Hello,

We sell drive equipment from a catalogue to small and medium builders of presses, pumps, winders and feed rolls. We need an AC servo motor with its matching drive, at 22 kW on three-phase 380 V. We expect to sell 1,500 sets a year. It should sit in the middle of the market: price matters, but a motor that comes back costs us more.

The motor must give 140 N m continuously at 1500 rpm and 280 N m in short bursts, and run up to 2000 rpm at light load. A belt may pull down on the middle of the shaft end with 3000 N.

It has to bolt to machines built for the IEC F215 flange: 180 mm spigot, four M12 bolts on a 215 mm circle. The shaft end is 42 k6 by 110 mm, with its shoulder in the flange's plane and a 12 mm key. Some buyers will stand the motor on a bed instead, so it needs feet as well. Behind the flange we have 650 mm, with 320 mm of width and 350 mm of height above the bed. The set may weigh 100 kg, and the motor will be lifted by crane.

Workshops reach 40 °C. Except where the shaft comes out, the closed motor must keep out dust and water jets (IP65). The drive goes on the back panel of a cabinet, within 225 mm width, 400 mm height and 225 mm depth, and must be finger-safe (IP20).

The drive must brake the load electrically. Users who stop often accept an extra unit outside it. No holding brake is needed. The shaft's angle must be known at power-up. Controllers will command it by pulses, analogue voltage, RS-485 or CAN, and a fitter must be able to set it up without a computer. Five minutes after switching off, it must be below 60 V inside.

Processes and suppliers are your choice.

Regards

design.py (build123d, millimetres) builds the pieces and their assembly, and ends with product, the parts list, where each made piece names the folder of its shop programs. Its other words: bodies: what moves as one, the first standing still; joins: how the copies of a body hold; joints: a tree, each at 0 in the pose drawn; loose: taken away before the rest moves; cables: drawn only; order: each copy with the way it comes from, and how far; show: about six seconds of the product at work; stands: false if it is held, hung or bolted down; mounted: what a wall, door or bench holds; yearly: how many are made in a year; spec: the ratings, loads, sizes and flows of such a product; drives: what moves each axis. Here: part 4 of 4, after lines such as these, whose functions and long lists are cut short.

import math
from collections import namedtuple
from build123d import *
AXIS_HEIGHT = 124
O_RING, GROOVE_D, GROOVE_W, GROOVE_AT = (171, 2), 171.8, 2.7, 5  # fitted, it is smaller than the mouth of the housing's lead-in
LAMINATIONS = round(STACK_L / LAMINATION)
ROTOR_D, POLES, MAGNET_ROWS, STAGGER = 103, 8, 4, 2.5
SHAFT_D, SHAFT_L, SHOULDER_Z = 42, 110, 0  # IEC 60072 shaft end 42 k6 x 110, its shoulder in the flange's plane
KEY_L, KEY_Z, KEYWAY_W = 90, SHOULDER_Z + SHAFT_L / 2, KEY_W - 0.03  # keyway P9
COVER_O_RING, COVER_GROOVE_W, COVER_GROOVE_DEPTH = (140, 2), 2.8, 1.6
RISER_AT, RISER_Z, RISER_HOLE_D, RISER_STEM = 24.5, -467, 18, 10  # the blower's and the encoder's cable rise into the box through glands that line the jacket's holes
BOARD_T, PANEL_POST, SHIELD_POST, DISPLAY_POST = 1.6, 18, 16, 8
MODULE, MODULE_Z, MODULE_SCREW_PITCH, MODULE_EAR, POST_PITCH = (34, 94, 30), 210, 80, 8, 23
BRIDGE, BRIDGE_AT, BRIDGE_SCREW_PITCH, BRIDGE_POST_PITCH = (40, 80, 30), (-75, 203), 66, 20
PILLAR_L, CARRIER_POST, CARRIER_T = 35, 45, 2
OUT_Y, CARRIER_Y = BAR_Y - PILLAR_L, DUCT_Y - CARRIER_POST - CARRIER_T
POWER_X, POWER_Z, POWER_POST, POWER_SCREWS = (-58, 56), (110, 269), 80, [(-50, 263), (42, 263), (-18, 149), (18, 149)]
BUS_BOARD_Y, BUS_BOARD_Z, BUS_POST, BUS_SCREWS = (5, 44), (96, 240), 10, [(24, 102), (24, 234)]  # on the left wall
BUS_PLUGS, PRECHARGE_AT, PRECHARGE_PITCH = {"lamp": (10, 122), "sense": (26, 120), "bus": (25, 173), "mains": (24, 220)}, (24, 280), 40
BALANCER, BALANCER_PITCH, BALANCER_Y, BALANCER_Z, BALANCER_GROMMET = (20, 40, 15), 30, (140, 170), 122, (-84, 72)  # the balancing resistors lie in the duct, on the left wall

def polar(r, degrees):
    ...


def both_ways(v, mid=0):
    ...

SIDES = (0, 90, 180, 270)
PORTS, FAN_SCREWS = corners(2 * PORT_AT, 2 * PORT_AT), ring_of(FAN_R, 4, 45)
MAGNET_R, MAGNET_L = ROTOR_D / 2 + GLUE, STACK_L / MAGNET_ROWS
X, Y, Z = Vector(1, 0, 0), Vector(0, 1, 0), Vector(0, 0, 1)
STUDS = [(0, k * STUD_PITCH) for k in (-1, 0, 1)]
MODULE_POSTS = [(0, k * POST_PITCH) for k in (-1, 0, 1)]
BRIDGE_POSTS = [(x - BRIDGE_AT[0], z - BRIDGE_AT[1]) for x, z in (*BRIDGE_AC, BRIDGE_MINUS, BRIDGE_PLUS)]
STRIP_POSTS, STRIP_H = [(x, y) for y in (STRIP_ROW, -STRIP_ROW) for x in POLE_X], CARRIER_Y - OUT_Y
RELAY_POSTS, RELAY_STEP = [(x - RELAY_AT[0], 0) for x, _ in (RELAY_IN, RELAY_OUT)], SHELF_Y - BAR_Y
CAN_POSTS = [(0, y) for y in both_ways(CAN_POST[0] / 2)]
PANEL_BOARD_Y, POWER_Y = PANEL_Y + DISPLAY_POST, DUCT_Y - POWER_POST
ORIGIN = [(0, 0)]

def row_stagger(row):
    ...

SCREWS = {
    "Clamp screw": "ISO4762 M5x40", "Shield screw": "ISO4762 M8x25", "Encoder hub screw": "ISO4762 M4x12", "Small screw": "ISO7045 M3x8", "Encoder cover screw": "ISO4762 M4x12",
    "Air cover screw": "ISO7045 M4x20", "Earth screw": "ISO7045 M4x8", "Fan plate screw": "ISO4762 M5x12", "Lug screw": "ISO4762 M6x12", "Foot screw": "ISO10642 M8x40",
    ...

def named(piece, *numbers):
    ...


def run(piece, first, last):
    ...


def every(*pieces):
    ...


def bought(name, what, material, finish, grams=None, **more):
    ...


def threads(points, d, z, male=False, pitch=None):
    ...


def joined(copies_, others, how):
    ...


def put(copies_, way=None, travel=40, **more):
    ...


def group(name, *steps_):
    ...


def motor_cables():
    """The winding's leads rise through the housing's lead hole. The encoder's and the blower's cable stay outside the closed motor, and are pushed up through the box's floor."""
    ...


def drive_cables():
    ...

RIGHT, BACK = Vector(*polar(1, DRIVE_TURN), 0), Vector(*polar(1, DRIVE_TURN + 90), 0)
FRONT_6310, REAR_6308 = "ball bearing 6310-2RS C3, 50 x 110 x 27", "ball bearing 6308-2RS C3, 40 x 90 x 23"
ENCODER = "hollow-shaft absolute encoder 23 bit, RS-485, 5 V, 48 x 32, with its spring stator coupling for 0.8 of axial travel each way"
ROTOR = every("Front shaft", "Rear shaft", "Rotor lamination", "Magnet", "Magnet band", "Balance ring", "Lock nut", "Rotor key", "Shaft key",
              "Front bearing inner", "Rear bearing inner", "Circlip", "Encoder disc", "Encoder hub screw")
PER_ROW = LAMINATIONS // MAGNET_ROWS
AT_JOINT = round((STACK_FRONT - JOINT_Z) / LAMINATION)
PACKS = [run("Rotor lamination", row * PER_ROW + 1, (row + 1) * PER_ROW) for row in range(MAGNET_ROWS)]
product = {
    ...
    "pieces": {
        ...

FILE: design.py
        **bought("Wave spring", "wave spring washer 89 x 79 x 0.8, free height 6.5, 400 N at 4", "spring steel", "blackened steel"),
        **bought("Front bearing inner", FRONT_6310, "steel", "steel", 330), **bought("Front bearing outer", FRONT_6310, "steel", "steel", 750),
        **bought("Rear bearing inner", REAR_6308, "steel", "steel", 190), **bought("Rear bearing outer", REAR_6308, "steel", "steel", 440),
        **bought("Shaft seal", "radial shaft seal 50 x 80 x 8, NBR", "rubber NBR", "black rubber", 35),
        **{name: {"bought": "ORING {}x{}".format(*size), "material": "rubber NBR"} for name, size in (("O-ring", O_RING), ("Cover O-ring", COVER_O_RING))},
        **bought("Encoder", ENCODER, "aluminium", "black plastic", 88), **bought("Encoder disc", ENCODER, "steel", "steel", 25),
        **bought("Encoder coupling", ENCODER, "stainless spring steel 301", "steel", flexible=True),
        **bought("Blower", "axial EC fan 172 x 51, IP65, 230 V 60 W, 250 m3/h at 150 Pa, thermally protected, with a keyed 3-pole plug, IP65", "aluminium", "black paint", 950, threads=threads(FAN_SCREWS, 4, (0, 10))),
        **bought("Slot nut", "square nut DIN 557 M6", "steel", "zinc steel", threads=threads(ORIGIN, 6, (0, -5))),
        **bought("Stud block", "terminal block, 3 studs M6, 690 V 63 A", "bakelite", "#7a2a24 plastic", 120, threads=threads(STUDS, 6, (14, 30), True)),
        **bought("Fan strip", "terminal strip, 3 ways, 400 V 10 A", "PA6-GF30 V0", "white plastic", 25),
        **bought("Power gland", "cable gland M32 x 1.5, nickel brass, IP68, with its sealing plug", "brass", "#55565a chrome", 110, inside="black rubber", threads=threads(ORIGIN, 32, (0, -8), True)),
        **bought("Inner gland", "cable gland M16 x 1.5 for 4 to 8, long thread, nickel brass, IP68", "brass", "nickel", 25, threads=threads(ORIGIN, 16, (0, -RISER_STEM), True)),
        **bought("Small gland", "cable gland M16 x 1.5, nickel brass, IP68, with its sealing plug", "brass", "#55565a chrome", 25, inside="black rubber", threads=threads(ORIGIN, 16, (0, -8), True)),
        **bought("Encoder socket", "circular flange socket size 28, 15 pins, keyed, IP67", "aluminium", "#303036 paint", 45, threads=threads(ORIGIN, 28, (22, 10), True, 1.5)),
        **bought("Socket gasket", "flat flange gasket for circular socket size 28, NBR", "rubber NBR", "black rubber"),
        **bought("Socket cap", "screw cap for circular socket size 28", "PA6", "#3a3a42 plastic", 10, threads=threads(ORIGIN, 28, (10, 22), pitch=1.5)),
        "Stud washer": {"bought": "ISO7089 M6"}, "Spring washer": {"bought": "DIN137 M6"}, "Stud nut": {"bought": "ISO4032 M6"}, "Earth nut": {"bought": "ISO4032 M5"}, "Foot nut": {"bought": "ISO4032 M4"},
        **{name: {"bought": "CLINCH M4"} for name in ("Clinch nut", "Duct nut", "Shelf nut", "Carrier nut")}, "Earth stud": {"bought": "STUD M5x15"}, "Resistor stud": {"bought": "STUD M4x10"},
        "Panel standoff": {"bought": f"STANDOFF M4x{PANEL_POST}"}, "Display standoff": {"bought": f"STANDOFF M3x{DISPLAY_POST}"},
        **{k: v for name, what, d, length, material, finish in (
            ("Power spacer", "insulating hexagon spacer with brass threads", 4, POWER_POST, "PA6-GF30 V0", "black plastic"), ("Output pillar", "hexagon terminal pillar for 100 A", 5, PILLAR_L, "copper", "tin"),
            *[(name, "hexagon spacer", 4, length, "brass", "brass") for name, length in (("Short spacer", CARRIER_Y - POWER_Y), ("Carrier spacer", CARRIER_POST), ("Wall spacer", BUS_POST), ("Shield spacer", SHIELD_POST))])
           for k, v in bought(name, f"{what}, M{d} x {length}, male-female", material, finish, threads=threads(ORIGIN, d, (0, -8), True) + threads(ORIGIN, d, (length, length - 9))).items()},
        **bought("Entry grommet", "blind membrane grommet for a 28 hole", "rubber EPDM", "black rubber"),
        **bought("Duct grommet", "grommet for a 10 hole", "rubber EPDM", "black rubber"),
        **bought("Charge lamp", "flexible light pipe, 1 mm plastic fibre, with a 5 mm lens and an LED adapter", "PC", "#40080a plastic", 1),
        **bought("Braking resistor", "flat wirewound resistor 40 ohm 150 W, with its own fusible link for 800 V DC and a 150 C thermal switch", "aluminium", "aluminium", 190),
        **bought("Precharge resistor", "aluminium-clad wirewound resistor 47 ohm 80 W, 1000 J pulse", "aluminium", "aluminium", 70, threads=threads([(0, y) for y in both_ways(PRECHARGE_PITCH / 2)], 4, (0, 9))),
        # One across each half of the bus: they share its voltage between the cans, and drain it to under 60 V within five minutes.
        **bought("Balancing resistor", "aluminium-clad wirewound resistor 12 kohm 5% 25 W, 550 V, insulated for 2.5 kV, with flying leads", "aluminium", "aluminium", 30,
                 threads=threads([(0, y) for y in both_ways(BALANCER_PITCH / 2)], 4, (0, 9))),
        **bought("Thermal switch", "bimetal thermal switch 20 x 7.5 x 4, opens at 90 C, in an insulating sleeve, with flying leads", "PBT-GF30", "black plastic", 2),
        **bought("Bus fuse", "semiconductor fuse BS 88-4, 100 A 700 V, with offset bolted blades", "ceramic", "white plastic", 40),
        **bought("Precharge relay", "power relay 80 A with M5 terminals, coil 24 V 2 W", "PBT-GF30 V0", "black plastic", 110, threads=threads(RELAY_POSTS, 5, (RELAY_STEP, RELAY_STEP - 12))),
        **bought("Auxiliary supply", "potted switch-mode supply, 250 to 850 V DC in, 24 V 2.5 A out, fused, reinforced insulation", "PBT-GF30 V0", "black plastic", 190),
        **bought("Terminal strip", "barrier terminal strip, 9 poles, 600 V 75 A", "PA6-GF30 V0", "black plastic", 260, threads=threads(STRIP_POSTS, 5, (STRIP_H, STRIP_H - 12))),
        **bought("Cable clamp", "two-hole saddle for the screen or sheath of a 20 cable", "steel", "zinc steel"),
        **bought("Angled lug", "tubular cable lug 10 mm2 M5, 90 degrees", "copper", "tin"), **bought("Ring lug", "tubular cable lug 10 mm2 M5", "copper", "tin"),
        **bought("Bus washer", "tinned copper spacing washer 5.3 x 10 x 2.5", "copper", "tin"),
        **bought("Snubber", "polypropylene snubber capacitor 0.47 uF 1250 V, with M5 tabs 23 apart", "PBT-GF30 V0", "#d8c030 plastic", 25),
        **bought("Can clamp", "insulating ring clamp for a 64 capacitor, with a through collar and its clamping screw", "PA6-GF30 V0", "black plastic"),
        **bought("Rectifier", "three-phase bridge module 80 x 40, 1600 V 100 A", "PBT-GF30 V0", "black plastic", 190, threads=threads(BRIDGE_POSTS, 5, (BRIDGE[2], BRIDGE[2] - 12))),
        **{k: v for name, what in (("IGBT module", "IGBT half-bridge module 34 mm, 1200 V 150 A"), ("Chopper module", "IGBT chopper module 34 mm, 1200 V 75 A, with its diode"))
           for k, v in bought(name, what, "PBT-GF30 V0", "white plastic", 160, threads=threads(MODULE_POSTS, 5, (MODULE[2], MODULE[2] - 12))).items()},
        # Two in series and two side by side: 3300 uF. At 22 kW each carries 20 to 24 A of ripple and loses about 10 W, in the duct's incoming air.
        **bought("Bus capacitor", "screw-terminal electrolytic capacitor 3300 uF 400 V, 64 x 96, 105 C, ripple 26 A in forced air at 55 C", "aluminium", "#1c2c70 plastic", 420, threads=threads(CAN_POSTS, 5, (0, 10))),
        **bought("Current sensor", "Hall current transducer 150 A, 5 V", "PBT-GF30 V0", "#2050a0 plastic", 40),
        **bought("Sink thermistor", "NTC screw-in probe 10 k, M4, insulated", "PBT-GF30", "black plastic", 1, threads=threads(ORIGIN, 4, (0, -7), True)),
        **bought("Duct fan", "axial fan 80 x 38, 24 V 15 W, 80 m3/h at 250 Pa", "PBT-GF30 V0", "black plastic", 175),
        **bought("Fan screw", "thread-cutting fan screw 5 x 12, countersunk", "steel", "nickel", threads=threads(ORIGIN, 5, (0, -12), True, -1.6)),
        **bought("Display", "LED display, 5 digits of 7 segments, common cathode", "PC", "#85858a plastic", 4),
        **bought("Key", "tactile switch 6 x 6 x 9.5", "PA6", "black plastic", 0.4),
        **bought("Run lamp", "tower LED 2 mm on a spacer, 2 V 2 mA", "PC", "#c8c8b8 plastic", 0.2),
        **bought("RJ45 jack", "shielded RJ45 jack, right angle", "brass", "nickel", 5, inside="black plastic"),
        **{k: v for port, pins, grams in (("CN2", 44, 8), ("CN1", 15, 4)) for part, material, finish in (("shell", "steel", "nickel"), ("insert", "PBT-GF30 V0", "black plastic"))
           for k, v in bought(f"{port} {part}", f"high-density D-sub socket, {pins} pins, right angle, with jack posts", material, finish, grams).items()},
        **{name: {"bought": size, "finish": "blackened steel" if size.startswith(("ISO4762", "ISO10642")) or name in ("Air cover screw", "Lid screw") else "nickel"} for name, size in SCREWS.items()},
    },
    "bodies": {"frame": [], "rotor": ROTOR, "sleeve": named("Shaft sleeve")},
    "joins": [
        # Each pack is pressed flat on a mandrel and laser welded along its grooves; the beads stay under the surface and are left out
        *[join for pack in (named("Stator lamination"), *PACKS) for join in joined(pack[1:], pack[:-1], "weld")],
        *joined(named("Stator lamination"), "Housing-1", "press"),  # shrunk in against the shoulder
        ["Winding-1", "Stator lamination-1", "glue"], ["Thermistor-1", "Winding-1", "glue"],  # the resin bonds the winding to all laminations
        ["Rear shaft-1", "Front shaft-1", "press"],  # shrunk in at 250 C, up to its shoulder; the rotor's key and second pack bridge the joint
        *joined(run("Rotor lamination", 1, AT_JOINT - 1), "Front shaft-1", "press"), *joined(run("Rotor lamination", AT_JOINT + 2, LAMINATIONS), "Rear shaft-1", "press"),
        # Each magnet is glued to all laminations under it, and the band is wound over all magnets
        *joined(named("Magnet"), [f"Rotor lamination-{row * PER_ROW + PER_ROW // 2}" for row in range(MAGNET_ROWS) for _ in range(POLES)], "glue"),
        ["Magnet band-1", "Magnet-1", "tie"], ["Encoder hub screw-1", "Rear shaft-1", "glue"],  # thread lock
        *joined(every("Shaft key", "Front bearing inner"), "Front shaft-1", "press"),
        ["Rear bearing inner-1", "Rear shaft-1", "press"], ["Shaft seal-1", "Front shield-1", "press"], ["Circlip-1", "Front shaft-1", "snap"],
        ["Lead bush-1", "Terminal box-1", "press"], *joined(named("Jacket plug"), ["Right air cover-2", "Left air cover-2"], "snap"),
        *[[f"{plate}-1", f"{side}-1", "weld"] for plate in ("Back plate", "Duct plate", "Top rail", "Shelf", "Bottom plate") for side in ("Right side", "Left side")],  # spot welds
        *joined(named("Clinch nut"), [f"{piece}-1" for piece in 2 * ["Right side"] + 2 * ["Left side"] + 5 * ["Top plate"]], "press"),
        *joined(named("Duct nut"), "Duct plate-1", "press"), *joined(named("Shelf nut"), "Shelf-1", "press"), *joined(named("Carrier nut") + run("Earth stud", 1, 2), "Terminal carrier-1", "press"),
        ["Earth stud-3", "Fan plate-1", "press"], *joined(named("Resistor stud"), "Back plate-1", "press"), *joined(every("Panel standoff", "Display standoff"), "Control panel-1", "press"),
        *joined(named("Entry grommet"), "Bottom plate-1", "snap"), *joined(named("Duct grommet"), ["Duct plate-1", "Shelf-1", "Duct plate-1"], "snap"), ["Charge lamp-1", "Left side-1", "glue"], ["Thermal switch-1", "Left side-1", "glue"],
        *joined(named("Can clamp"), named("Bus capacitor"), "clamp"),
        ["Overlay-1", "Control panel-1", "glue"],
        *joined(every("Display", "Key", "Run lamp"), "Display board-1", "solder"),
        *joined(every("RJ45 jack", "CN2 insert", "CN1 insert"), "Control board-1", "solder"), *joined(every("CN2 shell", "CN1 shell"), every("CN2 insert", "CN1 insert"), "crimp"),
    ],
    "joints": [{"name": "shaft", "type": "hinge", "on": "frame", "moves": "rotor", "at": [0, 0, AXIS_HEIGHT], "axis": [1, 0, 0]},
               {"name": "sleeve", "type": "slide", "on": "rotor", "moves": "sleeve", "at": [0, 0, AXIS_HEIGHT], "axis": [1, 0, 0], "range": [0, SHAFT_L + 30], "loose": True}],
    "drives": [{"joint": "shaft", "by": ["Winding-1", "Magnet-1"], "rated": 140, "peak": 280, "speed": 2000 * 6, "brake": False}],
    # Rails: mains 3 x 380 V, 50 A, from the machine's 63 A breaker and contactor, at L1 L2 L3 (varistors on the capacitor board) -> rectifier -> bus fuse -> precharge relay and resistor
    # -> bus, 540 V, 45 A, on the laminated plus and minus bars, with the four cans, their two balancing resistors and a snubber on each IGBT module.
    # 24 V 2.5 A from the auxiliary supply (on the bus) to the power board, which makes 15 V 0.5 A (gate drivers) and 5 V 1 A (logic, sensors, encoder);
    # the control board makes 3.3 V 0.3 A. Blower: 230 V 0.4 A from the machine's supply -> small gland -> terminal box's strip -> its cable and plug.
    # Winding: three IGBT modules (150 A against 126 A of peak current) -> U V W bars and strip -> stud block -> three leads of 10 mm2.
    # Short circuit: each gate driver watches its collector through a lead of its own and turns off within 3 us. Their fault outputs and three comparators (190 A) pull the timer's break input.
    # Encoder (RS-485) and winding thermistor: CN1 -> encoder socket -> the encoder's cable and the thermistor's pair. No holding brake.
    # Braking resistor: chopper module, from 700 V on the bus -> B2, link, B3 and B1+; its thermal switch and the one on the balancing resistors' wall lie in the sink probe's loop. Duct fans, relay coil, current sensors, sink probe, gates: plugs of the power board.
    # Stop: two normally closed loops at CN2 each hold one of two gate buffers on; when either opens, the six bridge gates go off. The chopper goes on working.
    # Alarm and ready: isolated outputs at CN2, 24 V 40 mA each; the alarm holds the relay of the machine's line contactor.
    # Earth: two studs on the drive's terminal carrier, which is screwed to the welded case; logic ground is earthed at a screw of the control board, and has reinforced insulation from the bus.
    # On the motor, one screw in the box and one on the housing. The blower's third core earths it and the fan plate's stud.
    # Covers and the box are bonded through their screws and stops, whose seats are masked from the powder.
    # The kit is drawn as sold: the installer lays the mains cable and the power and encoder cables between drive and motor.
    "cables": [*motor_cables(), *drive_cables()],
    "order": [
        group("stator pack", put(named("Stator lamination", 1)), *[put([copy], -X, 10) for copy in named("Stator lamination")[1:]]),
        group("stator", put(["@stator pack"]), put(named("Winding"), in_place="wound"), put(named("Thermistor"), -X, 10)),
        *[group(f"rotor pack {row + 1}", put(pack[:1]), *[put([copy], -X, 10) for copy in pack[1:]]) for row, pack in enumerate(PACKS)],
        group("front shield", put(named("Front shield")), put(named("Shaft seal"), X, 30), put(named("O-ring", 1), -X, 40)),
        group("rotor", put(named("Front shaft")), put(named("Rear shaft"), -X, 70), put(named("Balance ring", 1), -X, 360), put(named("Rotor key"), Z, 40),
              *[put([f"@rotor pack {row + 1}"], -X, 345 - row * MAGNET_L) for row in range(MAGNET_ROWS)],
              put(named("Balance ring", 2), -X, 110), put(named("Lock nut"), -X, 100),
              *[put([copy], Vector(0, *polar(1, 360 * k / POLES + row_stagger(k // POLES))), 20) for k, copy in enumerate(named("Magnet"))],
              put(named("Magnet band"), in_place="wound"), put(named("Clamp ring"), X, 170), put(every("Front bearing inner", "Front bearing outer"), X, 160), put(named("Circlip"), X, 130),
              put(every("Rear bearing inner", "Rear bearing outer"), -X, 60), put(["@front shield"], X, 160), put(named("Sealing washer"), X, 130), put(named("Clamp screw"), X, 170)),
        group("rear shield", put(named("Rear shield")), put(named("O-ring", 2), X, 30), put(named("Wave spring"), X, 40)),
        group("blower", put(named("Fan plate")), put(named("Earth stud", 3), -X, 20), put(named("Earth nut", 3), X, 20), put(named("Blower"), X, 10), put(named("Blower screw"), -X, 20)),
        put(named("Housing")), put(["@stator"], -X, 350), put(["@rotor"], X, 420), put(run("Shield screw", 1, 8), X, 150),
        put(["@rear shield"], -X, 70), put(run("Shield screw", 9, 16), -X, 80),
        put(every("Encoder", "Encoder coupling", "Encoder disc"), -X, 50), put(named("Encoder hub screw") + run("Small screw", 1, 2), -X, 60),
        put(named("Cover O-ring"), -X, 10), put(named("Encoder cover"), -X, 10), put(named("Encoder cover screw") + named("Inner gland", 1), -X, 20),
        *[put([copy], Vector(0, *way), 60) for copy, way in zip(every("Right air cover", "Left air cover"), ((1, 1), (-1, -1), (-1, 1), (1, -1)))],
        *[put(run("Air cover screw", 4 * k + 1, 4 * k + 4), Vector(0, *polar(1, side)), 40) for k, side in enumerate(SIDES)], put(named("Earth screw"), -Y, 40),
        put(named("Slot nut"), -X, 400), put(named("Jacket plug"), -Z, 10),
        *[step for k, way in enumerate((-Y, Y)) for step in (put(named("Lifting lug", k + 1), way, 10), put(run("Lug screw", 2 * k + 1, 2 * k + 2), way, 20))],
        put(named("Foot block"), -Z, 20), put(named("Foot"), -Z, 20), put(named("Foot screw"), -Z, 50),
        put(named("Neck gasket"), Z, 90), put(named("Stop washer"), Z, 90), put(named("Terminal box"), Z, 90), put(every("Lead bush", "Neck screw") + run("Inner gland", 2, 3), Z, 90),
        put(every("Stud block", "Fan strip"), Z, 60), put(every("Block screw", "Box earth screw", "Stud washer"), Z, 60), put(named("Spring washer"), Z, 40), put(named("Stud nut"), Z, 40),
        put(named("Socket gasket"), X, 10), put(every("Power gland", "Small gland", "Encoder socket"), X, 30), put(run("Small screw", 3, 6), X, 30), put(named("Socket cap"), X, 20),
        put(named("Lid gasket"), Z, 10), put(named("Box lid"), Z, 10), put(named("Lid screw"), Z, 20),
        put(["@blower"], -X, 75), put(named("Fan plate screw"), -X, 20), put(named("Shaft key"), Z, 110), put(named("Shaft sleeve"), X, 120),

        group("right side", put(named("Right side")), put(run("Clinch nut", 1, 2), BACK, 10)),
        group("left side", put(named("Left side")), put(run("Clinch nut", 3, 4), BACK, 10)),
        group("duct plate", put(named("Duct plate")), put(named("Duct nut"), BACK, 10)),
        group("shelf", put(named("Shelf")), put(named("Shelf nut"), BACK, 10)),
        group("back plate", put(named("Back plate")), put(named("Resistor stud"), BACK, 15)),
        group("terminal carrier", put(named("Terminal carrier")), put(named("Carrier nut") + run("Earth stud", 1, 2), BACK, 20),
              put(every("Terminal strip", "Cable clamp") + run("Earth nut", 1, 2), -BACK, 30), put(run("Long screw", 9, 10) + named("Cable clamp screw"), -BACK, 40)),
        group("capacitor board", put(named("Capacitor board")), put(named("Wall spacer"), -RIGHT, 12), put(run("Foot nut", 3, 4), RIGHT, 12)),
        *[group(f"{phase} bar", put(named(f"{phase} bar")), put(named("Current sensor", k + 1), Z, 45)) for k, phase in enumerate("UVW")],
        group("display board", put(named("Display board")), put(every("Display", "Key", "Run lamp"), -BACK, 10)),
        group("control board", put(named("Control board")), put(named("RJ45 jack", 1), -RIGHT, 20), put(named("RJ45 jack", 2), -RIGHT, 20),
              put(every("CN2 shell", "CN2 insert"), -RIGHT, 20), put(every("CN1 shell", "CN1 insert"), -RIGHT, 20)),
        group("control panel", put(named("Control panel")), put(named("Panel standoff"), RIGHT, 25), put(named("Display standoff"), -BACK, 15), put(named("Overlay"), -BACK, 10),
              put(["@display board"], path=[list(BACK * 4.5), list(Z * 50)]), put(named("Display screw"), BACK, 90), put(["@control board"], path=[list(BACK * 9), list(-RIGHT * 3), list(BACK * 85)]),
              put(named("Shield spacer"), -RIGHT, 60), put(named("Shield plate"), path=[list(-RIGHT * 10), list(BACK * 80)]), put(run("Inner screw", 17, 20), -RIGHT, 50)),
        group("top plate", put(named("Top plate")), put(named("Clinch nut", 5), BACK, 10), put(run("Clinch nut", 6, 7), -RIGHT, 10), put(run("Clinch nut", 8, 9), RIGHT, 10),
              put(named("Duct fan"), -Z, 40), put(named("Fan screw"), Z, 20)),
        group("drive",
              put(["@duct plate"]), put(["@right side"], RIGHT, 30), put(["@left side"], -RIGHT, 30), put(named("Top rail"), Z, 80), put(["@shelf"], Z, 70), put(named("Bottom plate"), -Z, 40), put(["@back plate"], BACK, 15),
              put(named("Entry grommet"), -Z, 30), put(named("Duct grommet"), -BACK, 130), put(named("Charge lamp"), BACK, 15),
              put(named("Braking resistor"), -BACK, 200), put(run("Foot nut", 1, 2), -BACK, 200), put(every("Balancing resistor", "Thermal switch"), Z, 240), put(run("Case screw", 18, 21), -RIGHT, 20),
              put(named("Heat sink"), Z, 190), put(run("Inner screw", 1, 4) + named("Sink thermistor"), -BACK, 130),
              put(every("Rectifier", "Chopper module", "IGBT module"), -BACK, 130), put(named("Module screw"), -BACK, 130),
              put(every("Can clamp", "Precharge relay", "Auxiliary supply"), -BACK, 130), put(run("Long screw", 1, 8) + run("Inner screw", 5, 8), -BACK, 130), put(named("Bus capacitor"), -BACK, 200),
              put(every("Plus bar", "Middle bar", "Bus fuse", "Angled lug"), -BACK, 100), put(named("Bus film"), -BACK, 100), put(named("Bus washer"), -BACK, 100), put(named("Minus bar"), -BACK, 100),
              put(named("Snubber"), -BACK, 100), put(every("Bus screw", "Terminal screw"), -BACK, 110), put(every("Output pillar", "Carrier spacer", "Power spacer"), -BACK, 130),
              put(["@terminal carrier"], path=[list(-BACK * 37), list(Z * 320)]), put(run("Inner screw", 9, 12), -BACK, 90),
              *[put([f"@{phase} bar"], -BACK, 80) for phase in "WVU"], put(run("Long screw", 11, 13), -BACK, 90),
              put(every("Brake link", "Ring lug", "Short spacer"), -BACK, 90), put(named("Strip screw"), -BACK, 70),
              put(named("Precharge resistor"), -BACK, 50), put(["@capacitor board"], -BACK, 50), put(run("Case screw", 9, 12), -RIGHT, 20),
              put(named("Power board"), -BACK, 50), put(run("Inner screw", 13, 16), -BACK, 50),
              put(["@control panel"], -BACK, 90), put(run("Case screw", 1, 4), RIGHT, 20),
              put(["@top plate"], Z, 60), put(run("Case screw", 5, 6), RIGHT, 20), put(run("Case screw", 7, 8), -RIGHT, 20),
              put(named("Front cover"), -BACK, 20), put(named("Terminal cover"), -BACK, 20), put(run("Case screw", 13, 17), -BACK, 20)),
        put(["@drive"], -BACK, 100),
    ],
    "show": [{"move": {"sleeve": SHAFT_L + 30}, "seconds": 1}, {"move": {"shaft": 90}, "seconds": 0.8}, {"move": {"shaft": -90}, "seconds": 1}, {"move": {"shaft": 1440}, "seconds": 3.4}],
    "stands": False,
    "mounted": ["Foot-1", "Foot-2", "Back plate-1"],
    "spec": {
        "grams": 88000,
        "volts": 380, "watts": 22000,
        "mates": [["Front shield-1", "PCD 215"]],
        "loads": [{"joint": "shaft", "newton_metres": 140}, {"on": "Front shaft-1", "newtons": 3000, "way": [0, 0, -1], "at": [KEY_Z, 0, AXIS_HEIGHT]}],
    },
}
